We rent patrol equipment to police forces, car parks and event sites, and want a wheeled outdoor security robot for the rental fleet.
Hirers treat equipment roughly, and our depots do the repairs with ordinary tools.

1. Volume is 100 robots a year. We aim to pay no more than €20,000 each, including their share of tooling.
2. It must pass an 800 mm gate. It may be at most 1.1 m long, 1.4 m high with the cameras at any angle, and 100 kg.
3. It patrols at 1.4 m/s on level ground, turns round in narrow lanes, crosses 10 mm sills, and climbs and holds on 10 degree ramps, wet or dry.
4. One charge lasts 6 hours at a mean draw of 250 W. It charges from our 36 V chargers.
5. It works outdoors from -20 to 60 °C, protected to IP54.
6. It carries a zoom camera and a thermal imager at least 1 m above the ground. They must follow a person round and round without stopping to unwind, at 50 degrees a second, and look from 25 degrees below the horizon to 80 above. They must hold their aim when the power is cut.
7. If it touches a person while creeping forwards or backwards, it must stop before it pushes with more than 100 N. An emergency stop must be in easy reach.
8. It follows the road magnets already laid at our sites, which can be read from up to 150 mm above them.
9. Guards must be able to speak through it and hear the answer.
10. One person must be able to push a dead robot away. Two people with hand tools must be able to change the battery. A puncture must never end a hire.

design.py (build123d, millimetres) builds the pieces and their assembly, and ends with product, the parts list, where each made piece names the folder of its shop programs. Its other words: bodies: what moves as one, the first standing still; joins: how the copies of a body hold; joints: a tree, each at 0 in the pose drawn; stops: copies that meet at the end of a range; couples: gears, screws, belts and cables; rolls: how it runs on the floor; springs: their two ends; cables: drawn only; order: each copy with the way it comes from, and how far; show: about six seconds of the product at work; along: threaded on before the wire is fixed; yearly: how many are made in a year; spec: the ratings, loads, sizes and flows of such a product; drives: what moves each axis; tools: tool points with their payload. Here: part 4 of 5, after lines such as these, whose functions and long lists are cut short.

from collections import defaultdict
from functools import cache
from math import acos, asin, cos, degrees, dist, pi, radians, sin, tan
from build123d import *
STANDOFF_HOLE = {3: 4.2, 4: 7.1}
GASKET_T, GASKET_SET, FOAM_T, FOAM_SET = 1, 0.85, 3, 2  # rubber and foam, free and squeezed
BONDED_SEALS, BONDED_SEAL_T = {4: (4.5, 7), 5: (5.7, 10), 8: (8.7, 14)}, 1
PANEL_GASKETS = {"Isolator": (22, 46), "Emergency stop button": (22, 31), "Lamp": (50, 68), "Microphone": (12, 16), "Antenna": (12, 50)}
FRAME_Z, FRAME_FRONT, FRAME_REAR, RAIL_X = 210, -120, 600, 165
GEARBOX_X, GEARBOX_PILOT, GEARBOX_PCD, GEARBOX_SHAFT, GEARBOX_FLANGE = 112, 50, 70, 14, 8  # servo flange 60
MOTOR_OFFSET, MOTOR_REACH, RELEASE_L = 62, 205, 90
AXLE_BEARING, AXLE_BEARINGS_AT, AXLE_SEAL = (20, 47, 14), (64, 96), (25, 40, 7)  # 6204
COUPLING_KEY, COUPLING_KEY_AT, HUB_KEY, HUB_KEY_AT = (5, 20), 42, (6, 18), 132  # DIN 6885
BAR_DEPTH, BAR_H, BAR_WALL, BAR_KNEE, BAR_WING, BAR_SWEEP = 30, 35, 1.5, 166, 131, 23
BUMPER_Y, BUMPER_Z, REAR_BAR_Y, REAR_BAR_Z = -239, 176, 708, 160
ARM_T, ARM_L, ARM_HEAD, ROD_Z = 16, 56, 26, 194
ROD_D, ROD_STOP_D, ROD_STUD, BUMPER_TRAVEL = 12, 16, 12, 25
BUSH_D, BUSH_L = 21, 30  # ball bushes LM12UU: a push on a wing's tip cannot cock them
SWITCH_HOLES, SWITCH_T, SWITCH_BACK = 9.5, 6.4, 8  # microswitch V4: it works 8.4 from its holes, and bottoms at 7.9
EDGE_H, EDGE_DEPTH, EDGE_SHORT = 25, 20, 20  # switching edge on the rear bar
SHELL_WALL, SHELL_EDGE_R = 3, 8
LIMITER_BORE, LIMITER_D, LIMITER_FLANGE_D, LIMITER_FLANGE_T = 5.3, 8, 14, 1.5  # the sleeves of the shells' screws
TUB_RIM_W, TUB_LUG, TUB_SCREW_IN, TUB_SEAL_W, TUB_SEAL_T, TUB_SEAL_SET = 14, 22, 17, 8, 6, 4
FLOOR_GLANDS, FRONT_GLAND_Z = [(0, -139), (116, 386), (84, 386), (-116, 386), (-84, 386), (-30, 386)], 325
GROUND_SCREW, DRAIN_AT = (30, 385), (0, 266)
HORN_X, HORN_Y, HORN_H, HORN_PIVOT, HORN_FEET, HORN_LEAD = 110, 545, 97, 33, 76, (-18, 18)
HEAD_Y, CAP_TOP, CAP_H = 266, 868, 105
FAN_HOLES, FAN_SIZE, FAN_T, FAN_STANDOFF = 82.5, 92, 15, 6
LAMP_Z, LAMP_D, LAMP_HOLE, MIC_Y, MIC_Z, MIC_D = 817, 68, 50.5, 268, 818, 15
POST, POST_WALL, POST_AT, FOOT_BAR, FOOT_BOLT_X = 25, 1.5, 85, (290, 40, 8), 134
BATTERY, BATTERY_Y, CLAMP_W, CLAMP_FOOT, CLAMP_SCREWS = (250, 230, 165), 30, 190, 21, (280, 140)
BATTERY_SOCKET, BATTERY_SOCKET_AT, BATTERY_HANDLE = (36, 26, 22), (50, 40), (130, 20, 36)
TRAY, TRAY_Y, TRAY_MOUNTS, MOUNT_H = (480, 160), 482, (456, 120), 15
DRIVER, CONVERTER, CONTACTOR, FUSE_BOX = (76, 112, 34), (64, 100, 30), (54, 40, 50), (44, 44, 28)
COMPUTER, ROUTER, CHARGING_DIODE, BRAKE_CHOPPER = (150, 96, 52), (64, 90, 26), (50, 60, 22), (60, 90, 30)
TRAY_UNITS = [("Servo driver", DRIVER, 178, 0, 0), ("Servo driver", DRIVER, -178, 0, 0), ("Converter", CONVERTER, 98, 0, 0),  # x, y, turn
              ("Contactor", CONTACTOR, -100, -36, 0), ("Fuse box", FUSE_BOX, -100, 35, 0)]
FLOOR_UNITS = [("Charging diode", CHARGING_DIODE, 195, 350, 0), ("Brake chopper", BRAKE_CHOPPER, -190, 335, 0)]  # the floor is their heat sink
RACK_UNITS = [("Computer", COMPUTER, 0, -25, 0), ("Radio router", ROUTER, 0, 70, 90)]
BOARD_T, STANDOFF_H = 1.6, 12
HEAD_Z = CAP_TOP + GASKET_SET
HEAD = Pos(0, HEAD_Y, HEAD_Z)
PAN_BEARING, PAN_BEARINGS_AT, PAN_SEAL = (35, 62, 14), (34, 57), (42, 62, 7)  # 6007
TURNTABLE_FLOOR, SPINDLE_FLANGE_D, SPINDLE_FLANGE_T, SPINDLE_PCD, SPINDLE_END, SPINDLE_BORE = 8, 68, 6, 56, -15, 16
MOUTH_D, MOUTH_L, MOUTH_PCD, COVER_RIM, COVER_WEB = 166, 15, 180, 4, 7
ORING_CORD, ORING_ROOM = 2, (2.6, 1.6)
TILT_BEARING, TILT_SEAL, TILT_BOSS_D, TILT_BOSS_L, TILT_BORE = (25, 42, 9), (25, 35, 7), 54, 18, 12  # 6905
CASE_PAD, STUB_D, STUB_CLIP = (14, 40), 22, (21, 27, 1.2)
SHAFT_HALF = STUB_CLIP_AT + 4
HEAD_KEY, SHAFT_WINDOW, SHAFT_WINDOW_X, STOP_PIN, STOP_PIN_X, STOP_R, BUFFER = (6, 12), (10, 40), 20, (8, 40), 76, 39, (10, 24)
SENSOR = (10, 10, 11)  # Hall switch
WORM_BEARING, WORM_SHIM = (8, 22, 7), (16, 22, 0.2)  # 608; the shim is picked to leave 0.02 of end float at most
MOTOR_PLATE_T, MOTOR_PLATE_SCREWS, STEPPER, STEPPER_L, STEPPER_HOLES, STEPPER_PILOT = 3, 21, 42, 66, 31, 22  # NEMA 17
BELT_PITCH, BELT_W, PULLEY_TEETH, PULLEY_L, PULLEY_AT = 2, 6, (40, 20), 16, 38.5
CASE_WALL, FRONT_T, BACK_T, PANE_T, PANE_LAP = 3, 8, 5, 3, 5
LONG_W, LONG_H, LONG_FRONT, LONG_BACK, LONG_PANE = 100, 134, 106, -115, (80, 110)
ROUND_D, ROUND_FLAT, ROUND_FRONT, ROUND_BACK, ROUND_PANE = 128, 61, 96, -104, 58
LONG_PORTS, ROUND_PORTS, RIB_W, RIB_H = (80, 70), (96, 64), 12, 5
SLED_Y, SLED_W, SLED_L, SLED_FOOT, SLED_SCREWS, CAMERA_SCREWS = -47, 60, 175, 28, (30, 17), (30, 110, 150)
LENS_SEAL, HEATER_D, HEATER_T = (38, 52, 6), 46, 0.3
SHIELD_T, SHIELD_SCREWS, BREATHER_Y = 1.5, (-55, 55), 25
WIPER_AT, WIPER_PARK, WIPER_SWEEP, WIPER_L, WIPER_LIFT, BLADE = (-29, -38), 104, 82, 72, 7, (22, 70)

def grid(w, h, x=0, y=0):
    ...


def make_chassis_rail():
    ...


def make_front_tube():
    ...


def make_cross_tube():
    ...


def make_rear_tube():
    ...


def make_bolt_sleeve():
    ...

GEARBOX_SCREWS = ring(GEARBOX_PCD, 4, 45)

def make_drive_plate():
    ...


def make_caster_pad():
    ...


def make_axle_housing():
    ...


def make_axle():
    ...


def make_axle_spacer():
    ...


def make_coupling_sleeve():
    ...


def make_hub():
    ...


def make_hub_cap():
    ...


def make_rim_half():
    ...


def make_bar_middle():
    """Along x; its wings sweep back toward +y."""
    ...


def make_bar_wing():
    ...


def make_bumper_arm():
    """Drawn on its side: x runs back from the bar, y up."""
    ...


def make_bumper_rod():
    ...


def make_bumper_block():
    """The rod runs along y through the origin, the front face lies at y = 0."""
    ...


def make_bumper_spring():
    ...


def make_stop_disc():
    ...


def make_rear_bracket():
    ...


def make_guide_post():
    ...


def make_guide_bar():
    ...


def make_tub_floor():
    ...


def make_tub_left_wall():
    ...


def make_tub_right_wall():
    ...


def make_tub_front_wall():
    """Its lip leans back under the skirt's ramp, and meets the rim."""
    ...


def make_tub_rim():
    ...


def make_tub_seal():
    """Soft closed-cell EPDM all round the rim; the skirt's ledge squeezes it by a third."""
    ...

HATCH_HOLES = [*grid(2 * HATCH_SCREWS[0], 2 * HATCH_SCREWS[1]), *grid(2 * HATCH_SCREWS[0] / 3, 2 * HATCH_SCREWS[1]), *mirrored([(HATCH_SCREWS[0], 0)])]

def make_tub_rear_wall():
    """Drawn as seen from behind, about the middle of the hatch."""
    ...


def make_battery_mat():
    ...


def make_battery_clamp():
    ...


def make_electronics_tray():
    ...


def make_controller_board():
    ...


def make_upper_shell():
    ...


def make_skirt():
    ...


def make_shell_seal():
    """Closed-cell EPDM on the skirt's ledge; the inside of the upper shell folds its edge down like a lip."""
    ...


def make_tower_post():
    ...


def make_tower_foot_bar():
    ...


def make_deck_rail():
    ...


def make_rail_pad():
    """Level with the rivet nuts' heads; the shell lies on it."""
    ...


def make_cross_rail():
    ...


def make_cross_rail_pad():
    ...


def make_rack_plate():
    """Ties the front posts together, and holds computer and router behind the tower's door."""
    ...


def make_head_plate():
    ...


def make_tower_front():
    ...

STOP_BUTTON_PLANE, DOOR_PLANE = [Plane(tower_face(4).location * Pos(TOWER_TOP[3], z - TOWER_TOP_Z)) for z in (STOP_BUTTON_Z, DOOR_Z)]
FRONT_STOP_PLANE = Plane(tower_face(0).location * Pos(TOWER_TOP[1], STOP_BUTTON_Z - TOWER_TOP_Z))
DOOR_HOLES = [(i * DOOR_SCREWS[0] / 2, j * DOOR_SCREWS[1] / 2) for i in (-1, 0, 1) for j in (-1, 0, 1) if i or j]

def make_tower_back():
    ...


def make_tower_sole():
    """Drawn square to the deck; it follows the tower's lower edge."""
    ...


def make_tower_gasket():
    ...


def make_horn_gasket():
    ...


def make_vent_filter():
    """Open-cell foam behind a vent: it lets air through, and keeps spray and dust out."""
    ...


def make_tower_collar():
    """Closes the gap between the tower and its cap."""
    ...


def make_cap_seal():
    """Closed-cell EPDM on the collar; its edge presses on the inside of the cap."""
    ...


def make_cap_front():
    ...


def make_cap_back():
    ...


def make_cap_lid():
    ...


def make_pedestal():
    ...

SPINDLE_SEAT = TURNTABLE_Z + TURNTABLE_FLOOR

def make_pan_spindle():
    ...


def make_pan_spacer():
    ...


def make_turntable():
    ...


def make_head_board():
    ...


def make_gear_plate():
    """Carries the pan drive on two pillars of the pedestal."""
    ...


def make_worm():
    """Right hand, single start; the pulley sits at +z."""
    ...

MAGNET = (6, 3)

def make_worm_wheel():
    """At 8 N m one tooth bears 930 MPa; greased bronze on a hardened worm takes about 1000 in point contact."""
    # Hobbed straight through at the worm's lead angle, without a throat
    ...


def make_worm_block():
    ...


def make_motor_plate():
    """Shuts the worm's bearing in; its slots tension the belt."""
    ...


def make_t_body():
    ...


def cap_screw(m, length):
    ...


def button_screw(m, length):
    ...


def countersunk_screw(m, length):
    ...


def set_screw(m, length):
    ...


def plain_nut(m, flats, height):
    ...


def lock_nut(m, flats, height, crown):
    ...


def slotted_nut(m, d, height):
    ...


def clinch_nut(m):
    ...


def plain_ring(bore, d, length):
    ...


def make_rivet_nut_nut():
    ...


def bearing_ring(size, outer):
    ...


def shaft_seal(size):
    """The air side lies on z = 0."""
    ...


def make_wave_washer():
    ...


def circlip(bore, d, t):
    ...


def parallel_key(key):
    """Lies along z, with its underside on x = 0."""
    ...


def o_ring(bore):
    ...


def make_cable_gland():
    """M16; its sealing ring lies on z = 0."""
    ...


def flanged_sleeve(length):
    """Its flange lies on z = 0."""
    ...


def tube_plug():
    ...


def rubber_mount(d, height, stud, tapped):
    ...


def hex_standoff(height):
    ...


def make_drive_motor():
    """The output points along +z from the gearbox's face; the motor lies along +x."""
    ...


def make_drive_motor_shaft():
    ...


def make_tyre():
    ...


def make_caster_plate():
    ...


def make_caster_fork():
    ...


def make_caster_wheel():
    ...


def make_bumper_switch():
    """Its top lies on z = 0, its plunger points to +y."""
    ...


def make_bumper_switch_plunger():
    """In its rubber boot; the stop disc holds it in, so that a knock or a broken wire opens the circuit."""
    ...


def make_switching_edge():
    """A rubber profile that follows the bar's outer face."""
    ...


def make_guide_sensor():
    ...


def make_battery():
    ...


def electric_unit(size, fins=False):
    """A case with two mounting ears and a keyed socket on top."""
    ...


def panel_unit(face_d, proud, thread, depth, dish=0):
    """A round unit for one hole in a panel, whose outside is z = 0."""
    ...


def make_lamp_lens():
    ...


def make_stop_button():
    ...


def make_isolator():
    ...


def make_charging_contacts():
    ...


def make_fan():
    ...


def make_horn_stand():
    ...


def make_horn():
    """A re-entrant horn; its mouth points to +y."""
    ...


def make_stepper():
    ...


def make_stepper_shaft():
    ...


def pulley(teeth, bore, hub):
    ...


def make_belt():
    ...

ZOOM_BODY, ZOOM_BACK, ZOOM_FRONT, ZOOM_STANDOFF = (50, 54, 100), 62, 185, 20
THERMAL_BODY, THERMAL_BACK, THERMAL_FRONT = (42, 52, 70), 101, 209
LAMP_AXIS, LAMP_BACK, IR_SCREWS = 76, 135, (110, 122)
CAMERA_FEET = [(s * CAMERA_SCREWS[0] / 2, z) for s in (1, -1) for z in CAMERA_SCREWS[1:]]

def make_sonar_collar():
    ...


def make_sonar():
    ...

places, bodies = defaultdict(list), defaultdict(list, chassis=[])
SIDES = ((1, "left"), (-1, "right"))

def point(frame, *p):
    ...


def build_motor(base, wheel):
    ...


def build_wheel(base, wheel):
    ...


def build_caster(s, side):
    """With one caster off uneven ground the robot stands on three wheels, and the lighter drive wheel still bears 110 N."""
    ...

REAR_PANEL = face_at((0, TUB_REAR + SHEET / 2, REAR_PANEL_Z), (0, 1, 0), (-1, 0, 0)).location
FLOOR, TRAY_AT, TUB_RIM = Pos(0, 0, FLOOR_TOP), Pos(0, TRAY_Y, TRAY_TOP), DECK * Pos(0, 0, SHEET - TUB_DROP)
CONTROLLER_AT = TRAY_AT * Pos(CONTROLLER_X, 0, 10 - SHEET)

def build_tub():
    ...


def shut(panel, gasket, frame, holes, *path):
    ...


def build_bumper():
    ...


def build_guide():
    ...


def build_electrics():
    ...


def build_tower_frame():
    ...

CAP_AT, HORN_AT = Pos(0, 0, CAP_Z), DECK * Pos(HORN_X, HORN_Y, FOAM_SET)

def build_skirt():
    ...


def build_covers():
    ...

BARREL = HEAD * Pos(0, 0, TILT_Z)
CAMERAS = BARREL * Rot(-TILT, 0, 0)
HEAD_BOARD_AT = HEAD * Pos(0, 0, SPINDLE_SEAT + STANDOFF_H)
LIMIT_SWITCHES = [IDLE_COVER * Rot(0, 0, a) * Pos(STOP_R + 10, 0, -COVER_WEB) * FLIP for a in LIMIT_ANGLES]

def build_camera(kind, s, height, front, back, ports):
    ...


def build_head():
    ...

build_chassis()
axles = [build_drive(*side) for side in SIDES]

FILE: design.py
for axle_unit in axles:
    build_motor(*axle_unit)
wheels = [build_wheel(*axle_unit) for axle_unit in axles]
casters = [build_caster(*side) for side in SIDES]
build_tub()
build_bumper()
build_guide()
build_electrics()
build_skirt()
build_tower_frame()
build_covers()
build_head()
build_camera("Long", 1, LONG_H, LONG_FRONT, LONG_BACK, LONG_PORTS)
build_camera("Round", -1, ROUND_D, ROUND_FRONT, ROUND_BACK, ROUND_PORTS)
shut("Hatch", "Hatch gasket", REAR_PANEL, HATCH_HOLES, (0, 0, 10), (0, -10, 0), (0, 0, 120))
shut("Tower door", "Door gasket", DOOR_PLANE.location, DOOR_HOLES, (0, 0, 50))


# ======== Harness

def socket_row(y, *sockets, x=0):
    """Keyed sockets of up to 2.5 mm pitch side by side on a board: name -> x, y, ways."""
    widths = [2.5 * ways + 4 for _, ways in sockets]
    return {name: (x + sum(widths[:k]) + (widths[k] - sum(widths)) / 2, y, ways) for k, (name, ways) in enumerate(sockets)}


CONTROLLER_SOCKETS = {**socket_row(-48, ("rear edge", 2), ("right bumper", 2), ("left bumper", 2), ("guide", 4), *((f"sonar {k}", 3) for k in range(4)), x=-6),
                      **socket_row(48, ("fan", 2), ("lamp", 2), ("horn", 2), ("contactor", 2), ("stop", 4), ("home", 3), ("motor", 8), x=-6),
                      **socket_row(-16, ("right driver", 6), ("computer", 3), ("left driver", 6), x=28), **socket_row(13, ("head", 5), x=12),
                      "supply": (43, 48, 2)}  # 3.96 mm, 10 A
HEAD_SOCKETS = {**socket_row(-38, ("wiper", 6), ("lamp", 2), ("down", 3), ("up", 3)), **socket_row(38, ("motor", 8), ("supply", 10), x=5)}
cables = []


def run(d, points, on="chassis"):
    """Straight runs with bends of more than three diameters' radius."""
    points, through = [Vector(p) for p in points], []
    ways = [(b - a).normalized() for a, b in zip(points, points[1:])]
    for p, before, after in zip(points, ways[:1] + ways, ways + ways[-1:]):
        reach = 3.3 * d * tan(radians(before.get_angle(after)) / 2)
        through += [(p - before * reach, before), (p + after * reach, after)] if reach > 0.1 else [(p, after)]
    return [[on, [round(c, 2) for c in p], [round(c, 3) for c in v]] for p, v in through]

def cable(d, *points, on="chassis", finish="black rubber", then=()):
    cables.append({"d": d, "finish": finish, "through": [*run(d, points, on), *then]})


def over(a, z, *corners):
    """From a socket straight up to the height z, and on at that height."""
    return [a, (*a[:2], z), *((*p[:2], z) for p in corners)]


def hop(d, a, b, z, *corners, **more):
    cable(d, *over(a, z, *corners, b), b, **more)


def inlet(piece, along=0, copy=0, out=0):
    """A place on the socket of an electric unit, or so far out from it."""
    size = next(size for name, size, *_ in TRAY_UNITS + FLOOR_UNITS + RACK_UNITS if name == piece)
    return point(places[piece][copy], along, 9 - size[1] / 2, size[2] + 8 + out)


def rack_lead(piece, along, out, z, *corners):
    """Out of a unit in the tower, then up or down to the height z."""
    return [inlet(piece, along), *over(inlet(piece, along, out=out), z, *corners)]


def controller(socket):
    return point(CONTROLLER_AT, *CONTROLLER_SOCKETS[socket][:2], BOARD_T)


def head_board(socket):
    return point(HEAD_BOARD_AT, *HEAD_SOCKETS[socket][:2], BOARD_T)


def wire_power():
    isolator, charger = point(places["Isolator"][0], 0, 0, -42), point(places["Charging contacts"][0], 0, 0, 0)
    pack = point(places["Battery"][0], BATTERY_SOCKET_AT[0], BATTERY_SOCKET_AT[1] + BATTERY_SOCKET[1] / 2, BATTERY[2] + BATTERY_SOCKET[2] / 2)
    cable(9, *over(inlet("Fuse box", 12), pack[2], (-118, 410), (-118, 145), (pack[0], 145)), pack, finish="red rubber")
    cable(9, *over(inlet("Fuse box", -12), 365, (isolator[0] + 5, 485)), (isolator[0] + 5, 550, isolator[2]), Vector(isolator) + (5, 0, 0), finish="red rubber")
    cable(9, *over(inlet("Contactor", -17), 385, (isolator[0] - 5, 460)), (isolator[0] - 5, 550, isolator[2]), Vector(isolator) - (5, 0, 0), finish="red rubber")
    cable(7, *over(inlet("Charging diode", 10), 375, (charger[0], 575)), (charger[0], 575, charger[2]), charger, finish="red rubber")
    hop(7, inlet("Charging diode", -10), inlet("Fuse box"), 412, (150, 570), (-100, 570), finish="red rubber")
    hop(7, inlet("Contactor", 8), inlet("Converter", -18), 385, finish="red rubber")
    hop(3, controller("contactor"), inlet("Contactor", 17), 335)
    hop(6, inlet("Converter", -10), controller("supply"), 322)
    for d, unit, along, out, z, source in ((6, "Computer", -19, 65, 395, inlet("Converter", -2)), (4, "Radio router", -15, 95, 380, inlet("Converter", 6)),
                                           (3, "Computer", -13, 65, 330, controller("computer"))):
        cable(d, *rack_lead(unit, along, out, z, source), source)
    link = inlet("Radio router", out=56)
    cable(4, inlet("Computer", 19), inlet("Computer", 19, out=30), link, inlet("Radio router"), finish="blue plastic")
    hop(3, tuple(Vector(controller("supply")) + (4, 0, 0)), point(FLOOR, GROUND_SCREW[0] + 5, GROUND_SCREW[1], 0), 305, finish="green rubber")  # ties the tub to ground


def wire_drives():
    for k, (s, side) in enumerate(SIDES):
        hop(7, inlet("Contactor", -8 * k), inlet("Servo driver", -s * 18, k), 402 - 55 * k, finish="red rubber")
        hop(4, controller(f"{side} driver"), inlet("Servo driver", s * 18, k), 327)
        for (x, y), (d, off, z, pin) in zip(FLOOR_GLANDS[1 + 2 * k:], ((7, 9, 358, -6), (5, -10, 340, 6))):  # phases and brake; encoder
            end = point(places["Drive motor"][k], MOTOR_REACH, s * off, -MOTOR_OFFSET)
            cable(d, *over(inlet("Servo driver", s * pin, k), z, (x, y)), (x, y, end[2]), (end[0], 280, end[2]), end)
    hop(7, inlet("Servo driver", -12, 1), inlet("Brake chopper"), 340, finish="red rubber")


def wire_nose():
    for k, at in enumerate(places["Sonar"]):
        x, z = 2.2 * (1 if k > 1 else -1), FRONT_GLAND_Z + 2.2 * (1 if k % 3 else -1)
        back, start = point(at, 0, 0, -22), controller(f"sonar {k}")
        cable(3, *over(start, z, (start[0], 395 + x), (160 + x, 395 + x), (160 + x, -115 + x), (x, -115 + x), (x, -176)), point(at, 0, 0, -22 - abs(back[1] + 176)), back)
    x, y = FLOOR_GLANDS[0]
    for k, (s, side) in enumerate(SIDES):
        start, end = controller(f"{side} bumper"), point(places["Bumper switch"][k], 10 * s, 2, -SWITCH_T / 2)
        cable(3, *over(start, 300 + 4 * k, (start[0], 410), (-160, 410), (-160, y + 2), (x + 2 * s, y + 2)), (x + 2 * s, y + 2, ROD_Z), (x + 2 * s, end[1] - 35, ROD_Z), (x + 2 * s, *end[1:]), end)
    start, end = controller("guide"), point(places["Guide sensor"][0], 0, -11, 8)
    cable(4, *over(start, 310, (start[0], 410), (-160, 410), (-160, y - 2), (x, y - 2)), (x, y - 2, end[2]), end)


def wire_tail():
    x, y = FLOOR_GLANDS[-1]
    end = point(places["Switching edge"][0], -x, -(BAR_DEPTH + EDGE_DEPTH) / 2 + 4, EDGE_H / 2)
    cable(4, *over(controller("rear edge"), 296, (x, y)), *over(end, FRAME_Z - 3, (x, y))[::-1])


def wire_tower():
    def climb(d, start, x, y, *points, z, **more):
        """Up beside a rear post, clear of the door."""
        cable(d, *over(start, z, (x, y + 45), (x, y)), (x, y, points[0][2]), *points, **more)

    x, y = POST_AT - POST / 2 - 5, HEAD_Y + POST_AT
    stop = point(STOP_BUTTON_PLANE.location, 0, 0, -45)
    climb(5, controller("stop"), x, y + 6, (0, y + 6, stop[2]), stop, z=345)
    link, end = [point(plane.location, 0, 7, -45) for plane in (STOP_BUTTON_PLANE, FRONT_STOP_PLANE)]  # puts the front button in series
    cable(5, link, *((*p, link[2]) for p in ((0, y + 6), (-50, y + 6), (-50, 175), (0, 175))), end)
    fan = point(places["Fan"][0], 0, FAN_SIZE / 2, FAN_T / 2)
    climb(3, controller("fan"), -x, y - 10, (-x, 270, 600), (fan[0], 270, 600), (*fan[:2], 600), fan, z=352)
    lamp = point(places["Lamp"][0], 0, 0, -32)
    climb(4, controller("lamp"), x, y - 10, (x, 145, 750), (0, 145, 750), (0, 145, lamp[2]), lamp, z=358)
    home = point(places["Hall switch"][0], -10 - SENSOR[0] / 2, 0, 5)
    climb(3, controller("home"), -x, y - 4, (home[0], 222, 755), (home[0], 222, home[2]), home, z=364)
    motor, turn = [point(places["Stepper"][0], 0, 0, -STEPPER_L - k) for k in (0, 25)]
    climb(5, controller("motor"), x - 6, y - 2, (*turn[:2], 780), turn, motor, z=370)
    ring_z = point(places["Slip ring"][0], 0, 0, -40)[2]
    climb(6, inlet("Converter", 14), x, y - 2, (4, HEAD_Y - 4, 765), (4, HEAD_Y - 4, ring_z), z=376, finish="red rubber")
    climb(5, controller("head"), -x, y + 4, (-4, HEAD_Y - 4, 775), (-4, HEAD_Y - 4, ring_z), z=340)
    for along in (3, -3):
        cable(4, *rack_lead("Computer", along, 17, ring_z), finish="blue plastic")
    for s, at in zip((1, -1), places["Microphone"]):
        back = point(at, 0, 0, -20)
        cable(3, *rack_lead("Computer", -8 * s, 24, 725, (s * 190, MIC_Y)), (s * 190, MIC_Y, back[2]), back)
    stud = point(places["Antenna"][0], 0, 0, -14)
    turn = inlet("Radio router", 15, out=70)
    cable(4, inlet("Radio router", 15), turn, (-150, *turn[1:]), (-150, turn[1], 805), (*stud[:2], 805), stud)
    supply, sound = [[point(HORN_AT, HORN_LEAD[0], HORN_LEAD[1] + k, h) for h in (-60, HORN_H - 42)] for k in (2, -2)]
    cable(3, *over(controller("horn"), 392, supply[0]), *supply)
    cable(3, *rack_lead("Computer", 13, 65, 420, sound[0]), *sound)


def wire_head():
    rotor, above = SPINDLE_END + 10, SPINDLE_SEAT + STANDOFF_H + 30
    hop(4, point(HEAD, 0, 4, rotor), head_board("supply"), HEAD_Z + above, on="pan")
    back, turn = [point(places["Stepper"][1], 0, 0, -STEPPER_L - k) for k in (0, 15)]
    start = head_board("motor")
    cable(4, start, (*start[:2], HEAD_Z + above - 10), (*turn[:2], HEAD_Z + above + 30), turn, back, on="pan")
    for name, at in zip(("down", "up"), LIMIT_SWITCHES):
        turn, *lead = [point(at, x, 0, z) for x, z in ((15, 38), (15, 8), (SENSOR[0] / 2 - 10, 8))]  # outside the stop pin's sweep
        side = point(BARREL, 55, -62, 0)
        cable(2.5, *over(head_board(name), HEAD_Z + above, side), (*side[:2], turn[2]), turn, *lead, on="pan")
    sleds = places["Camera sled"]
    targets = [(1, 4, point(HEAD, 3.5, -2.5, rotor), point(sleds[0], 0, 35, THERMAL_BACK)), (-1, 4, point(HEAD, -3.5, -2.5, rotor), point(sleds[1], 0, -SLED_Y, ZOOM_BACK)),
               (1, 3, head_board("lamp"), point(sleds[0], 0, LAMP_AXIS, LAMP_BACK)), (-1, 3, head_board("wiper"), point(places["Wiper motor"][0], 0, 0, -FRONT_T - 58))]
    for s, d, start, end in targets:
        off, x, far = 2.4 if d == 4 else -2.4, SHAFT_WINDOW_X + 2.5 * s, s * (SHAFT_HALF + 7)
        back = (CAMERAS.inverse() * Pos(*end)).position
        inside = [(x, off, -40), (x, off, 0), (far, off, 0), (far, 80, 0), (back.X, 80, back.Z), tuple(back)]
        loop = [start, (*start[:2], HEAD_Z + above - 10), point(HEAD, x, -45 + 2 * off, above + 12)]  # slack for the tilt
        cable(d, *loop, on="pan", finish="blue plastic" if d == 4 else "black rubber", then=run(d, [point(CAMERAS, *p) for p in inside], "tilt"))
    pane, lens_y, body_y = ROUND_FRONT - PANE_T - HEATER_T - ROUND_BACK - BACK_T, HEATER_D / 2 - SLED_Y, ZOOM_STANDOFF + ZOOM_BODY[1] + 3
    lead = ((body_y - 14, ZOOM_BACK), (body_y - 14, ZOOM_BACK - 10), (body_y, ZOOM_BACK - 10), (body_y, ZOOM_FRONT - 20), (lens_y, ZOOM_FRONT - 8), (lens_y, pane))
    cable(1.5, *[point(sleds[1], 0, y, z) for y, z in lead], on="tilt")  # window heater; its spare length for drawing the sled is left out


# Rails; each cable holds both cores of its rail, and is tied to the tub or to a tower post on its way
#   36 V, 30 A: battery > fuse box > two-pole isolator > contactor, 2 x 4 mm2 > both servo drivers (10 A, 20 A peak each), 2 x 2.5 mm2.
#   Braking, 47 V, 10 A, 2 x 2.5 mm2: the drivers' common supply > brake chopper, which takes the wheels' energy when the pack is full or cold, or the contactor open.
#   Charging, 20 A, 2 x 2.5 mm2: contacts > ideal diode > fuse box; the diode keeps the bare contacts dead.
#   12 V, 12 A: converter, fed from the contactor's live side; one fused output each > computer, controller board (JST VH) and slip ring, 1 mm2; router, 0.5 mm2.
#   12 V motor rail, 3 A, 0.33 mm2: controller board > the stop buttons' second contacts > pan bridges, and through the slip ring > tilt and wiper bridges.
#   5 V, 0.5 A: a regulator on each board > its controller, sonars, stepper encoder and Hall switches. All leads in JST XH plugs have 0.33 mm2 or less.
# Loads and inputs
#   Drive motors with their brakes, and their encoders: one servo driver each, two cables, each through its own floor gland.
#   Stop buttons, in series: one contact of each takes both enables from the drivers and drops the contactor, so that the wheels' brakes fall in; the other cuts the motor rail of pan, tilt and wiper.
#   Bumper switches, closed in series: the drivers' forward enable. Rear edge: their reverse enable. Each leaves the way back from the obstacle open, except that on the way up a ramp the computer bars reverse.
#   Pan motor with encoder, home switch, lamp, horn, fan, four sonars, guide sensor: one socket each on the controller board.
#   Tilt motor with encoder, two limit switches, wiper, infrared lamp: one socket each on the head board, fed through the slip ring.
#   Cameras: 12 V and an Ethernet channel each from the slip ring, through spindle and tilt shaft; the zoom camera feeds its window's heater.
#   The tub and frame are tied to the circuit's ground at one screw.
#   Microphones and the horn's sound: computer; the horn's input is isolated, as its supply is switched on the minus side.
#   RS-485 joins computer, drivers, guide sensor and both boards; the controller board biases it.
# Speeds and stops, as set in the servo drivers
#   1.57 m/s, stopping in 0.55 m on level ground and about 1.2 m down a 10 degree ramp: only while the controller board holds the FAST line high, which it does while all sonars see 1.5 m free.
#   0.2 m/s forwards otherwise, and 0.1 m/s backwards.
#   No reverse while the computer's inertial sensor shows the tail more than 3 degrees downhill; the computer bars it.
for wiring in (wire_power, wire_drives, wire_nose, wire_tail, wire_tower, wire_head):
    wiring()

# ======== Pieces

STEEL, SHEET_ALU, BAR_ALU, CAST_ALU, STAINLESS = "mild steel S235", "aluminium 5052-H32", "aluminium 6061-T6", "aluminium A356", "stainless steel 304"
WHITE, BLUE, GREY, BLACK, SILVER = "#ececec paint", "#131a58 paint", "#47484a paint", "black paint", "#d6d7d9 paint"


def made(material, finish, *names):
    return {name: {"folder": name.lower().replace(" ", "_").replace("-", "_"), "material": material, "finish": finish} for name in names}


def bought(what, material, finish, grams, *threads, **more):
    return {"bought": what, "material": material, "finish": finish, "grams": grams, **({"threads": list(threads)} if threads else {}), **more}


def thread(male, d, pitch, start, end):
    start, end = [[0, 0, p] if not isinstance(p, tuple) else list(p) for p in (start, end)]
    return {"male": male, "d": d, "pitch": pitch, "from": start, "to": end}


def bearing_pieces(name, what, grams):
    return {f"{name} {which} ring": bought(what, "bearing steel", "steel", round(grams * share)) for which, share in (("inner", 0.3), ("outer", 0.7))}


STANDARDS = {"Cap": "ISO4762", "Button": "ISO7380", "Countersunk": "ISO10642", "Set": "ISO4026"}
DRIVE_MOTOR = ("brushless servo gear motor 36 V 250 W, 21 N m at 100 rpm from its right-angle planetary gearbox 30:1, flange tapped M5, "
               "with 1024-line encoder and 0.64 N m spring brake with latching hand release")
STEPPER_MOTOR = "NEMA 17 stepper motor 42 x 48, 0.52 N m, 2 A, 1.35 ohm, 2.8 mH, with magnetic encoder"
CASTER = "swivel castor, top plate 100 x 85, 160 x 50 rubber, 150 kg"
SLIP_RING = "capsule slip ring 22 mm, 24 ways of 2 A, eight of them for two channels of 100 Mbit Ethernet"
WIPER_MOTOR = "wiper gear motor 12 V 2 W, 20 mm, planetary 256:1, with encoder and sealed bush"
SONAR = "sealed ultrasonic sensor 40 kHz 5 V, 0.2 to 3 m, IP67, with M22 collar"
LAMP = "LED spot lamp 12 V 7 W, IP67, panel mount M50"
MICROSWITCH = "sealed subminiature microswitch 20 x 10 x 6.4, 3 A, IP67"
CAMERA_THREADS = [thread(False, 3, 0.5, (x, 0, z), (x, 7, z)) for x, z in CAMERA_FEET]

pieces = {
    **made(STEEL, BLACK, "Chassis rail", "Front tube", "Cross tube", "Rear tube", "Drive plate", "Caster pad", "Tower post", "Tower foot bar", "Deck rail", "Cross rail", "Rack plate", "Head plate", "Battery clamp"),
    **made(STEEL, GREY, "Bar middle", "Bar wing", "Rear bracket"),
    **made(STEEL, "zinc steel", "Bolt sleeve"),
    **made("steel DC01", "#202020 paint", "Rim half"),
    **made("alloy steel 42CrMo4", "zinc steel", "Axle"),  # the bar comes quenched and tempered
    **made("bearing steel 100Cr6", "chrome", "Bumper rod"),
    **made("case-hardening steel 16MnCr5", "steel", "Worm"),
    **made("steel C45", "zinc steel", "Coupling sleeve", "Hub", "Axle spacer", "Pan spacer"),
    **made(BAR_ALU, "#55565a anodised aluminium", "Axle housing", "Hub cap", "Bumper arm", "Bumper block", "Guide post", "Guide bar"),
    **made(BAR_ALU, "aluminium", "Worm block", "Gear plate", "Tilt flange"),
    **made(STAINLESS, "stainless steel", "Bumper spring", "Stop disc", "Wiper arm"),
    **made("stainless steel 303", "stainless steel", "Pan spindle", "Tilt shaft"),
    **made("phosphor bronze", "bronze", "Worm wheel"),
    **made(SHEET_ALU, BLUE, "Tub floor", "Tub left wall", "Tub right wall", "Tub front wall", "Tub rear wall", "Tub rim", "Hatch"),
    **made(SHEET_ALU, WHITE, "Tower front", "Tower back", "Tower door", "Tower sole", "Tower collar", "Cap front", "Cap back", "Cap lid"),
    **made(SHEET_ALU, SILVER, "Long sunshield", "Round sunshield"),
    **made(SHEET_ALU, "aluminium", "Electronics tray", "Slip ring bracket", "Motor plate", "Camera sled"),
    **made("ASA", "#f2f2f2 plastic", "Upper shell"),
    **made("ASA", "#161e64 plastic", "Skirt"),
    **made(CAST_ALU, SILVER, "Pedestal", "T-body"),
    **made(BAR_ALU, SILVER, "Turntable", "Drive cover", "Idle cover", "Long front", "Round front", "Long back", "Round back"),
    **made("aluminium 6063-T6", SILVER, "Long tube", "Round tube"),
    **made("rubber EPDM", "black rubber", "Rail pad", "Cross rail pad", "Hatch gasket", "Door gasket", "Pedestal gasket", "Long gasket", "Round gasket"),
    **made("foam", "black rubber", "Shell seal", "Tub seal", "Cap seal", "Tower gasket", "Horn gasket", "Battery mat", "Lens seal", "Vent filter"),  # closed-cell EPDM; the filters are open-cell polyurethane
    **made("FR4", "green", "Controller board", "Head board"),
    **{name: {"bought": f"{STANDARDS[name.split()[0]]} {name.split()[2].strip(',')}", "finish": "stainless steel"} for name in places if " screw M" in name},
    **{f"Clinch nut M{m}": {"bought": f"CLINCH M{m}"} for m in (4, 5)},
    "Lock nut M6": {"bought": "ISO7040 M6", "finish": "stainless steel"},
    **{f"Bonded seal M{m}": bought(f"bonded seal M{m}, {bore} x {d} x {BONDED_SEAL_T}, nitrile", STAINLESS, "stainless steel", round(d * d / 300, 1)) for m, (bore, d) in BONDED_SEALS.items()},
    **{f"Standoff {size}": {"bought": f"STANDOFF {size}"} for size in ("M4x6", "M3x10")},
    **{f"Nut M{m}": {"bought": f"ISO4032 M{m}", "finish": "stainless steel"} for m in (3, 8)},
    "Stop pin": {"bought": "ISO2338 8x40"},
    "Home magnet": {"bought": "MAGNET 6x3"},
    "Mouth O-ring": {"bought": f"ORING {MOUTH_D}x{ORING_CORD}"},
    "Shaft O-ring": {"bought": f"ORING {STUB_D}x{ORING_CORD}"},
    **{f"{name} {which} ring": {"bought": f"BEARING {size}"} for name, size in (("Axle bearing", 6204), ("Worm bearing", 608)) for which in ("inner", "outer")},
    **bearing_pieces("Pan bearing", "sealed ball bearing 6007, 35 x 62 x 14", 155),
    **bearing_pieces("Tilt bearing", "sealed ball bearing 6905, 25 x 42 x 9", 42),
    **{f"{name} seal": bought("rotary shaft seal {} x {} x {}, type A, nbr".format(*size), "rubber", "black rubber", grams) for name, size, grams in (("Axle", AXLE_SEAL, 11), ("Pan", PAN_SEAL, 22), ("Tilt", TILT_SEAL, 7))},
    "Axle circlip": bought("internal circlip DIN 472, 47 x 1.75", "spring steel", "black steel", 7, flexible=True),
    "Pan circlip": bought("internal circlip DIN 472, 62 x 2", "spring steel", "black steel", 11, flexible=True),
    "Housing circlip": bought("external circlip DIN 471, 22 x 1.2", "spring steel", "black steel", 1.5, flexible=True),
    "Wave washer": bought("wave spring washer for bearing 6206, 61.6 x 52.3 x 0.7, 120 N", "spring steel", "bright steel", 4.6),
    "Worm shim": bought("shim ring DIN 988, 16 x 22 x 0.2", "steel", "steel", 0.3),
    "Wheel circlip": bought("external circlip DIN 471, 30 x 1.5", "spring steel", "black steel", 3, flexible=True),
    **{f"{name} key": bought(f"parallel key DIN 6885 A {w} x {w} x {n}", "steel C45", "steel", round(w * w * n * 0.0072)) for name, (w, n) in (("Coupling", COUPLING_KEY), ("Hub", HUB_KEY), ("Head", HEAD_KEY))},
    "Axle lock nut": bought("slotted nut KM4, M20x1, set with thread lock", "steel", "zinc steel", 19, thread(False, 20, 1, 0, 6)),
    "Pan lock nut": bought("slotted nut KM7, M35x1.5, set with thread lock", "steel", "zinc steel", 53, thread(False, 35, 1.5, 0, 8)),
    "Hub nut": bought("thin hexagon nut M16x1.5, set with thread lock", "steel", "zinc steel", 18, thread(False, 16, 1.5, 0, 8)),
    "Wiper nut": bought("hex panel nut M10x0.75", STAINLESS, "stainless steel", 2, thread(False, 10, 0.75, 0, 3)),
    **{f"Panel nut M{m}": bought(f"hex lock nut M{m}x1.5, nylon", "PA6", "black plastic", grams, thread(False, m, 1.5, 0, h)) for m, h, grams in ((12, 4, 1), (16, 5, 1.3), (22, 4, 2), (50, 8, 10))},
    "Rivet nut M5": bought("blind rivet nut M5, flat head, sheet 0.5-3, steel", "zinc steel", "zinc steel", 2, thread(False, 5, 0.8, -6.5, -12)),
    **{name: bought(f"hexagon standoff M3 x {h}, male and female, set with thread lock", STAINLESS, "stainless steel", round(h / 6), thread(True, 3, 0.5, 0, -6), thread(False, 3, 0.5, h, h - 7))
       for name, h in (("Hex standoff", STANDOFF_H), ("Camera standoff", ZOOM_STANDOFF))},
    "Cable gland": bought("cable gland M16 x 1.5 with an insert for one to four cables, nylon, IP68", "PA6", "black plastic", 6.4, thread(True, 16, 1.5, 0, -7)),
    "Deck sleeve": bought("compression limiter for M5, 8 x 5.3 x 5", STAINLESS, "stainless steel", 1.1),
    "Shell sleeve": bought("flanged compression limiter for M5, 8 x 5.3 x 3, flange 14 with a sealing face", STAINLESS, "stainless steel", 2.2),
    "Skirt sleeve": bought("flanged compression limiter for M5, 8 x 5.3 x 7, flange 14 with a sealing face", STAINLESS, "stainless steel", 3.1),
    "Drain plug": bought("drain and vent plug M12x1.5 with its sealing ring, IP66", "PA6", "grey plastic", 2, thread(True, 12, 1.5, 0, -6)),
    **{f"{unit} gasket": bought(f"flat sealing ring {bore} x {d} x {GASKET_T}, EPDM", "rubber EPDM", "black rubber", round((d * d - bore * bore) / 1000, 1)) for unit, (bore, d) in PANEL_GASKETS.items()},
    "Bar plug": bought("ribbed tube plug 35 x 30", "LDPE", "#47484a plastic", 5),
    "Bumper bush": bought("linear ball bush 12 x 21 x 30, standard, 410 N", "bearing steel", "steel", 32),
    "Tray mount": bought("rubber buffer mount 15 x 15 M4, stud and tapped hole", "rubber", "black rubber", 7, thread(True, 4, 0.7, 0, -10), thread(False, 4, 0.7, MOUNT_H, MOUNT_H - 7)),
    "Tilt buffer": bought("rubber-sleeved steel stop 10 x 24, stud M4, set with thread lock", "steel", "black rubber", 8, thread(True, 4, 0.7, 0, -COVER_WEB)),
    "Breather": bought("membrane vent plug M12x1.5, IP67", "PA6", "grey plastic", 2, thread(True, 12, 1.5, 0, -6)),
    "Tyre": bought("foam-filled tyre 4.10/3.50-5, 300 x 95", "rubber", "#1c1c1c rubber", 1900),
    "Caster plate": bought(CASTER, "steel", "#3a3a3a paint", 450),
    "Caster fork": bought(CASTER, "steel", "#3a3a3a paint", 650),
    "Caster wheel": bought(CASTER, "rubber", "#161616 rubber", 800),
    "Drive motor": bought(DRIVE_MOTOR, "aluminium", "#6a6b6c paint", 3000, *[thread(False, 5, 0.8, (x, y, 0), (x, y, -GEARBOX_FLANGE)) for x, y in GEARBOX_SCREWS]),
    "Drive motor shaft": bought(DRIVE_MOTOR, "steel", "steel", 80),
    "Stepper": bought(STEPPER_MOTOR, "steel", "black paint", 370, *[thread(False, 3, 0.5, (x, y, 0), (x, y, -4.5)) for x, y in grid(STEPPER_HOLES, STEPPER_HOLES)]),
    "Stepper shaft": bought(STEPPER_MOTOR, "steel", "steel", 7),
    "Worm pulley": bought("timing pulley GT2, 40 teeth, 6 mm belt, bore 8", "aluminium 6061", "aluminium", 15, thread(False, 3, 0.5, (4, 0, 12.5), (9, 0, 12.5))),
    "Motor pulley": bought("timing pulley GT2, 20 teeth, 6 mm belt, bore 5", "aluminium 6061", "aluminium", 6, thread(False, 3, 0.5, (2.5, 0, 12.5), (8, 0, 12.5))),
    "Belt": bought("timing belt GT2, 2 mm pitch, 6 wide, endless, 158 long, 79 teeth", "rubber", "black rubber", 1.2, flexible=True),
    "Slip ring": bought(SLIP_RING, "PC", "black plastic", 35),
    "Slip ring rotor": bought(SLIP_RING, "PC", "black plastic", 10),
    "Hall switch": bought("Hall proximity switch 5 V, for steel or a magnet", "PBT", "black plastic", 3),
    "Bumper switch": bought(MICROSWITCH, "PBT", "black plastic", 3),
    "Bumper switch plunger": bought(MICROSWITCH, "rubber", "black rubber", 0.1),
    "Switching edge": bought("safety switching edge 25 x 20, 580 long, self-adhesive, opens after 3 mm, 10 mm overtravel, IP67", "rubber EPDM", "black rubber", 190),
    "Guide sensor": bought("magnetic guide sensor for road magnets, 16 points, 150 mm range, 12 V, RS-485, IP65", "aluminium", "black paint", 190),
    "Battery": bought("lithium iron phosphate battery 36 V 50 Ah in a flame-retardant case with a handle, with protection board, thermistor and a 100 W heating film that the charger feeds first while the cells are below 5 C", "ABS V0", "#2b3a55 plastic", 15500),
    "Servo driver": bought("brushless servo driver 24-48 V, 10 A, 20 A peak, with brake output, RS-485 and inputs for forward enable, reverse enable and speed limit", "aluminium", "black paint", 380),
    "Converter": bought("DC-DC converter 36 V to 12 V, 12 A, with fused outputs", "aluminium", "aluminium", 330),
    "Contactor": bought("DC contactor 48 V 50 A, coil 12 V, two poles", "PBT", "black plastic", 170),
    "Fuse box": bought("fuse box with main fuse 30 A and charging fuse 20 A, 58 V", "PA6", "#a02018 plastic", 60),
    "Computer": bought("fanless computer 12 V 20 W with inertial sensor and three Ethernet ports", "aluminium", "#30343a paint", 850),
    "Radio router": bought("4G and Wi-Fi router 12 V 5 W with outside antenna", "steel", "#30343a paint", 200),
    "Antenna": bought("puck antenna 4G, Wi-Fi and satellite, stud M12", "ASA", "white plastic", 45, thread(True, 12, 1.5, 0, -14)),
    "Isolator": bought("two-pole battery isolator switch 48 V 50 A, IP65, panel hole 22", "PA6", "#c0281e plastic", 70, thread(True, 22, 1.5, 0, -42)),
    "Charging contacts": bought("charging contact block, 2 plated poles, 48 V 20 A, with its gasket", "PA6", "#b08d57 plastic", 90),
    "Charging diode": bought("ideal diode module 60 V 30 A", "aluminium", "black paint", 80),
    "Brake chopper": bought("brake chopper 47 V with its 4.7 ohm resistor and thermal cut-out, 100 W on a metal plate, 470 W for 5 s", "aluminium", "black paint", 300),
    "Emergency stop button": bought("sealed one-piece emergency stop button M22, latching mushroom head, 2 NC, IP65", "PA6", "#c0281e plastic", 55, thread(True, 22, 1.5, 0, -45)),
    "Fan": bought("axial fan 92 x 92 x 15, 12 V 2 W", "PBT", "black plastic", 60),
    "Horn": bought("horn loudspeaker 12 V 20 W with amplifier and isolated line input, IP66", "ASA", "#141414 plastic", 520),
    "Horn stand": bought("swivel stand for horn loudspeakers", "steel", "black paint", 130),
    "Lamp": bought(LAMP, "aluminium", "#4a4a4a paint", 110, thread(True, 50, 1.5, 0, -32)),
    "Lamp lens": bought(LAMP, "PC", "white plastic", 10),
    "Microphone": bought("outdoor microphone 12 V, M12", "aluminium", "black paint", 12, thread(True, 12, 1.5, 0, -20)),
    "Sonar collar": bought(SONAR, "ASA", "#d0d0d0 plastic", 6, thread(True, 22, 1.5, 0, -16)),
    "Sonar": bought(SONAR, "aluminium", "#333333 paint", 14),
    "Zoom camera": bought("block camera 1080p, 30 x zoom, 12 V 5 W, Ethernet", "aluminium", "black paint", 330, *CAMERA_THREADS),
    "Thermal camera": bought("thermal imager 384 x 288 with 25 mm lens, 12 V 3 W, Ethernet", "aluminium", "black paint", 260, *CAMERA_THREADS,
                             *[thread(False, 3, 0.5, (0, THERMAL_BODY[1], z), (0, THERMAL_BODY[1] - 5, z)) for z in IR_SCREWS]),
    "Infrared lamp": bought("infrared lamp 940 nm, 12 V 5 W", "aluminium", "black paint", 120),
    "Window heater": bought("transparent heating film 46 mm, 12 V 3 W, self-adhesive, with thermostat and thermal fuse", "PET", "clear", 1),
    "Long window": bought("chalcogenide glass window 110 x 80 x 3, clear from 0.9 to 14 um, hard coated", "glass", "#4b4b4d plastic", 103),
    "Round window": bought("toughened clear glass window 58 x 3, anti-reflection coated", "glass", "clear", 20),
    "Wiper motor": bought(WIPER_MOTOR, "steel", "stainless steel", 70, thread(True, 10, 0.75, -FRONT_T, 4)),
    "Wiper spindle": bought(WIPER_MOTOR, STAINLESS, "stainless steel", 6, thread(True, 3, 0.5, WIPER_LIFT + SHIELD_T - 0.1, WIPER_LIFT + SHIELD_T + 4)),
    "Wiper blade": bought("wiper rubber, EPDM profile, 48 long", "rubber EPDM", "black rubber", 1),
}
pieces["Bumper rod"]["threads"] = [thread(True, 8, 1.25, -2.5, -ROD_STUD)]
pieces["Bumper arm"]["threads"] = [thread(False, 8, 1.25, (ARM_L, ROD_Z - BUMPER_Z, 0), (ARM_L - ROD_STUD - 2, ROD_Z - BUMPER_Z, 0))]


def copies(shape, piece):
    return [at * shape for at in places[piece]]


if __name__ == "__main__":
    assembly = Compound(children=[
        *copies(make_chassis_rail(), "Chassis rail"),  # Chassis rail
        *copies(make_front_tube(), "Front tube"),  # Front tube
        *copies(make_cross_tube(), "Cross tube"),  # Cross tube
        *copies(make_rear_tube(), "Rear tube"),  # Rear tube
        *copies(make_bolt_sleeve(), "Bolt sleeve"),  # Bolt sleeve
        *copies(make_drive_plate(), "Drive plate"),  # Drive plate
        *copies(make_caster_pad(), "Caster pad"),  # Caster pad
        *copies(make_axle(), "Axle"),  # Axle
        *copies(parallel_key(COUPLING_KEY), "Coupling key"),  # Coupling key
        *copies(parallel_key(HUB_KEY), "Hub key"),  # Hub key
        *copies(make_axle_housing(), "Axle housing"),  # Axle housing
        *copies(shaft_seal(AXLE_SEAL), "Axle seal"),  # Axle seal
        *copies(bearing_ring(AXLE_BEARING, False), "Axle bearing inner ring"),  # Axle bearing inner ring
        *copies(bearing_ring(AXLE_BEARING, True), "Axle bearing outer ring"),  # Axle bearing outer ring
        *copies(make_axle_spacer(), "Axle spacer"),  # Axle spacer
        *copies(circlip(41, 49.5, 1.75), "Axle circlip"),  # Axle circlip
        *copies(slotted_nut(20, 32, 6), "Axle lock nut"),  # Axle lock nut
        *copies(make_coupling_sleeve(), "Coupling sleeve"),  # Coupling sleeve
        *copies(cap_screw(6, 20), "Cap screw M6x20, thread lock"),  # Cap screw M6x20, thread lock
        *copies(make_drive_motor(), "Drive motor"),  # Drive motor
        *copies(make_drive_motor_shaft(), "Drive motor shaft"),  # Drive motor shaft
        *copies(cap_screw(5, 45), "Cap screw M5x45, thread lock"),  # Cap screw M5x45, thread lock
        *copies(make_hub(), "Hub"),  # Hub
        *copies(plain_nut(16, 24, 8), "Hub nut"),  # Hub nut
        *copies(make_tyre(), "Tyre"),  # Tyre
        *copies(make_rim_half(), "Rim half"),  # Rim half
        *copies(cap_screw(6, 16), "Cap screw M6x16"),  # Cap screw M6x16
        *copies(lock_nut(6, 10, 5.2, 7), "Lock nut M6"),  # Lock nut M6
        *copies(cap_screw(8, 12), "Cap screw M8x12, thread lock"),  # Cap screw M8x12, thread lock
        *copies(make_hub_cap(), "Hub cap"),  # Hub cap
        *copies(make_caster_plate(), "Caster plate"),  # Caster plate
        *copies(make_caster_fork(), "Caster fork"),  # Caster fork
        *copies(make_caster_wheel(), "Caster wheel"),  # Caster wheel
        *copies(cap_screw(8, 25), "Cap screw M8x25, thread lock"),  # Cap screw M8x25, thread lock
        *copies(plain_nut(8, 13, 6.8), "Nut M8"),  # Nut M8
        *copies(make_tub_floor(), "Tub floor"),  # Tub floor
        *copies(clinch_nut(5), "Clinch nut M5"),  # Clinch nut M5
        *copies(clinch_nut(4), "Clinch nut M4"),  # Clinch nut M4
        *copies(make_tub_left_wall(), "Tub left wall"),  # Tub left wall
        *copies(make_tub_right_wall(), "Tub right wall"),  # Tub right wall
        *copies(make_tub_front_wall(), "Tub front wall"),  # Tub front wall
        *copies(make_tub_rear_wall(), "Tub rear wall"),  # Tub rear wall
        *copies(make_tub_rim(), "Tub rim"),  # Tub rim
        *copies(panel_unit(17, 6, 12, 6), "Drain plug"),  # Drain plug
        *copies(plain_nut(12, 17, 4), "Panel nut M12"),  # Panel nut M12
        *copies(make_cable_gland(), "Cable gland"),  # Cable gland
        *copies(plain_nut(16, 22, 5), "Panel nut M16"),  # Panel nut M16
        *copies(make_charging_contacts(), "Charging contacts"),  # Charging contacts
        *copies(button_screw(4, 16), "Button screw M4x16, thread lock"),  # Button screw M4x16, thread lock
        *copies(plain_ring(*PANEL_GASKETS["Isolator"], GASKET_T), "Isolator gasket"),  # Isolator gasket
        *copies(make_isolator(), "Isolator"),  # Isolator
        *copies(plain_nut(22, 27, 4), "Panel nut M22"),  # Panel nut M22
        *copies(make_bumper_block(), "Bumper block"),  # Bumper block
        *copies(plain_ring(ROD_D, BUSH_D, BUSH_L), "Bumper bush"),  # Bumper bush
        *copies(make_bumper_switch(), "Bumper switch"),  # Bumper switch
        *copies(make_bumper_switch_plunger(), "Bumper switch plunger"),  # Bumper switch plunger
        *copies(cap_screw(2, 10), "Cap screw M2x10, nylon patch"),  # Cap screw M2x10, nylon patch
        *copies(cap_screw(6, 45), "Cap screw M6x45, thread lock"),  # Cap screw M6x45, thread lock
        *copies(make_bumper_arm(), "Bumper arm"),  # Bumper arm
        *copies(make_bumper_rod(), "Bumper rod"),  # Bumper rod
        *copies(make_bumper_spring(), "Bumper spring"),  # Bumper spring
        *copies(make_stop_disc(), "Stop disc"),  # Stop disc
        *copies(cap_screw(6, 12), "Cap screw M6x12, thread lock"),  # Cap screw M6x12, thread lock
        *copies(make_rear_bracket(), "Rear bracket"),  # Rear bracket
        *copies(cap_screw(6, 40), "Cap screw M6x40, thread lock"),  # Cap screw M6x40, thread lock
        *copies(make_bar_middle(), "Bar middle"),  # Bar middle
        *copies(make_bar_wing(), "Bar wing"),  # Bar wing
        *copies(tube_plug(), "Bar plug"),  # Bar plug
        *copies(cap_screw(5, 12), "Cap screw M5x12, thread lock"),  # Cap screw M5x12, thread lock
        *copies(cap_screw(5, 8), "Cap screw M5x8, thread lock"),  # Cap screw M5x8, thread lock
        *copies(make_switching_edge(), "Switching edge"),  # Switching edge
        *copies(make_guide_post(), "Guide post"),  # Guide post
        *copies(make_guide_bar(), "Guide bar"),  # Guide bar
        *copies(make_guide_sensor(), "Guide sensor"),  # Guide sensor
        *copies(cap_screw(4, 25), "Cap screw M4x25, thread lock"),  # Cap screw M4x25, thread lock
        *copies(button_screw(6, 20), "Button screw M6x20, thread lock"),  # Button screw M6x20, thread lock
        *copies(make_battery_mat(), "Battery mat"),  # Battery mat
        *copies(make_battery(), "Battery"),  # Battery
        *copies(make_battery_clamp(), "Battery clamp"),  # Battery clamp
        *copies(make_electronics_tray(), "Electronics tray"),  # Electronics tray
        *copies(plain_ring(3, STANDOFF_HOLE[3], 10), "Standoff M3x10"),  # Standoff M3x10
        *copies(electric_unit(DRIVER, True), "Servo driver"),  # Servo driver
        *copies(electric_unit(CONVERTER, True), "Converter"),  # Converter
        *copies(electric_unit(CONTACTOR), "Contactor"),  # Contactor
        *copies(electric_unit(FUSE_BOX), "Fuse box"),  # Fuse box
        *copies(button_screw(4, 8), "Button screw M4x8, thread lock"),  # Button screw M4x8, thread lock
        *copies(electric_unit(CHARGING_DIODE), "Charging diode"),  # Charging diode
        *copies(electric_unit(BRAKE_CHOPPER, True), "Brake chopper"),  # Brake chopper
        *copies(make_controller_board(), "Controller board"),  # Controller board
        *copies(button_screw(3, 6), "Button screw M3x6, nylon patch"),  # Button screw M3x6, nylon patch
        *copies(rubber_mount(15, MOUNT_H, 10, True), "Tray mount"),  # Tray mount
        *copies(make_skirt(), "Skirt"),  # Skirt
        *copies(make_sonar_collar(), "Sonar collar"),  # Sonar collar
        *copies(make_sonar(), "Sonar"),  # Sonar
        *copies(make_shell_seal(), "Shell seal"),  # Shell seal
        *copies(make_tub_seal(), "Tub seal"),  # Tub seal
        *copies(flanged_sleeve(SHELL_WALL + TUB_SEAL_SET), "Skirt sleeve"),  # Skirt sleeve
        *copies(button_screw(5, 16), "Button screw M5x16, nylon patch"),  # Button screw M5x16, nylon patch
        *copies(make_head_plate(), "Head plate"),  # Head plate
        *copies(make_tower_post(), "Tower post"),  # Tower post
        *copies(make_tower_foot_bar(), "Tower foot bar"),  # Tower foot bar
        *copies(make_deck_rail(), "Deck rail"),  # Deck rail
        *copies(make_cross_rail(), "Cross rail"),  # Cross rail
        *copies(make_rack_plate(), "Rack plate"),  # Rack plate
        *copies(make_rivet_nut_nut(), "Rivet nut M5"),  # Rivet nut M5
        *copies(make_cross_rail_pad(), "Cross rail pad"),  # Cross rail pad
        *copies(make_rail_pad(), "Rail pad"),  # Rail pad
        *copies(electric_unit(COMPUTER, True), "Computer"),  # Computer
        *copies(electric_unit(ROUTER), "Radio router"),  # Radio router
        *copies(cap_screw(8, 40), "Cap screw M8x40, thread lock"),  # Cap screw M8x40, thread lock

        *copies(make_upper_shell(), "Upper shell"),  # Upper shell
        *copies(plain_ring(LIMITER_BORE, LIMITER_D, SHELL_WALL + FOAM_SET), "Deck sleeve"),  # Deck sleeve
        *copies(flanged_sleeve(SHELL_WALL), "Shell sleeve"),  # Shell sleeve
        *copies(button_screw(5, 20), "Button screw M5x20, nylon patch"),  # Button screw M5x20, nylon patch
        *copies(make_tower_gasket(), "Tower gasket"),  # Tower gasket
        *copies(make_tower_sole(), "Tower sole"),  # Tower sole
        *copies(make_tower_front(), "Tower front"),  # Tower front
        *copies(make_tower_back(), "Tower back"),  # Tower back
        *copies(make_tower_collar(), "Tower collar"),  # Tower collar
        *copies(make_cap_seal(), "Cap seal"),  # Cap seal
        *copies(plain_ring(4, STANDOFF_HOLE[4], FAN_STANDOFF), "Standoff M4x6"),  # Standoff M4x6
        *copies(make_vent_filter(), "Vent filter"),  # Vent filter
        *copies(make_fan(), "Fan"),  # Fan
        *copies(button_screw(4, 20), "Button screw M4x20, nylon patch"),  # Button screw M4x20, nylon patch
        *copies(plain_ring(*PANEL_GASKETS["Emergency stop button"], GASKET_T), "Emergency stop button gasket"),  # Emergency stop button gasket
        *copies(make_stop_button(), "Emergency stop button"),  # Emergency stop button
        *copies(make_horn_gasket(), "Horn gasket"),  # Horn gasket
        *copies(make_horn_stand(), "Horn stand"),  # Horn stand
        *copies(plain_ring(*BONDED_SEALS[5], BONDED_SEAL_T), "Bonded seal M5"),  # Bonded seal M5
        *copies(button_screw(5, 25), "Button screw M5x25, nylon patch"),  # Button screw M5x25, nylon patch
        *copies(make_horn(), "Horn"),  # Horn
        *copies(cap_screw(6, 25), "Cap screw M6x25"),  # Cap screw M6x25
        *copies(make_cap_lid(), "Cap lid"),  # Cap lid
        *copies(make_cap_front(), "Cap front"),  # Cap front
        *copies(make_cap_back(), "Cap back"),  # Cap back
        *copies(plain_ring(*PANEL_GASKETS["Lamp"], GASKET_T), "Lamp gasket"),  # Lamp gasket
        *copies(panel_unit(LAMP_D, 4, 50, 32, 4), "Lamp"),  # Lamp
        *copies(make_lamp_lens(), "Lamp lens"),  # Lamp lens
        *copies(plain_nut(50, 57, 8), "Panel nut M50"),  # Panel nut M50
        *copies(plain_ring(*PANEL_GASKETS["Microphone"], GASKET_T), "Microphone gasket"),  # Microphone gasket
        *copies(panel_unit(MIC_D, 1.5, 12, 20, 2), "Microphone"),  # Microphone
        *copies(plain_ring(*PANEL_GASKETS["Antenna"], GASKET_T), "Antenna gasket"),  # Antenna gasket
        *copies(panel_unit(50, 14, 12, 14), "Antenna"),  # Antenna
        *copies(make_turntable(), "Turntable"),  # Turntable
        *copies(make_pan_spindle(), "Pan spindle"),  # Pan spindle
        *copies(button_screw(4, 12), "Button screw M4x12, thread lock"),  # Button screw M4x12, thread lock
        *copies(hex_standoff(STANDOFF_H), "Hex standoff"),  # Hex standoff
        *copies(make_head_board(), "Head board"),  # Head board
        *copies(o_ring(MOUTH_D), "Mouth O-ring"),  # Mouth O-ring
        *copies(make_t_body(), "T-body"),  # T-body
        *copies(countersunk_screw(4, 25), "Countersunk screw M4x25, thread lock"),  # Countersunk screw M4x25, thread lock
        *copies(make_pedestal(), "Pedestal"),  # Pedestal
        *copies(bearing_ring(PAN_BEARING, False), "Pan bearing inner ring"),  # Pan bearing inner ring
        *copies(bearing_ring(PAN_BEARING, True), "Pan bearing outer ring"),  # Pan bearing outer ring
        *copies(make_pan_spacer(), "Pan spacer"),  # Pan spacer
        *copies(make_wave_washer(), "Wave washer"),  # Wave washer
        *copies(circlip(55, 65, 2), "Pan circlip"),  # Pan circlip
        *copies(shaft_seal(PAN_SEAL), "Pan seal"),  # Pan seal
        *copies(slotted_nut(35, 52, 8), "Pan lock nut"),  # Pan lock nut
        *copies(parallel_key(HEAD_KEY), "Head key"),  # Head key
        *copies(make_worm_wheel(), "Worm wheel"),  # Worm wheel
        *copies(plain_ring(0, *MAGNET), "Home magnet"),  # Home magnet
        *copies(circlip(28.6, 35.6, 1.5), "Wheel circlip"),  # Wheel circlip
        *copies(make_worm(), "Worm"),  # Worm
        *copies(bearing_ring(WORM_BEARING, False), "Worm bearing inner ring"),  # Worm bearing inner ring
        *copies(bearing_ring(WORM_BEARING, True), "Worm bearing outer ring"),  # Worm bearing outer ring
        *copies(make_worm_block(), "Worm block"),  # Worm block
        *copies(plain_ring(*WORM_SHIM), "Worm shim"),  # Worm shim
        *copies(make_motor_plate(), "Motor plate"),  # Motor plate
        *copies(button_screw(3, 10), "Button screw M3x10, thread lock"),  # Button screw M3x10, thread lock
        *copies(make_stepper(), "Stepper"),  # Stepper
        *copies(make_stepper_shaft(), "Stepper shaft"),  # Stepper shaft
        *copies(pulley(PULLEY_TEETH[0], WORM_BEARING[0], 18), "Worm pulley"),  # Worm pulley
        *copies(set_screw(3, 5), "Set screw M3x5, nylon patch"),  # Set screw M3x5, nylon patch
        *copies(pulley(PULLEY_TEETH[1], 5, 16), "Motor pulley"),  # Motor pulley
        *copies(make_belt(), "Belt"),  # Belt
        *copies(make_gear_plate(), "Gear plate"),  # Gear plate
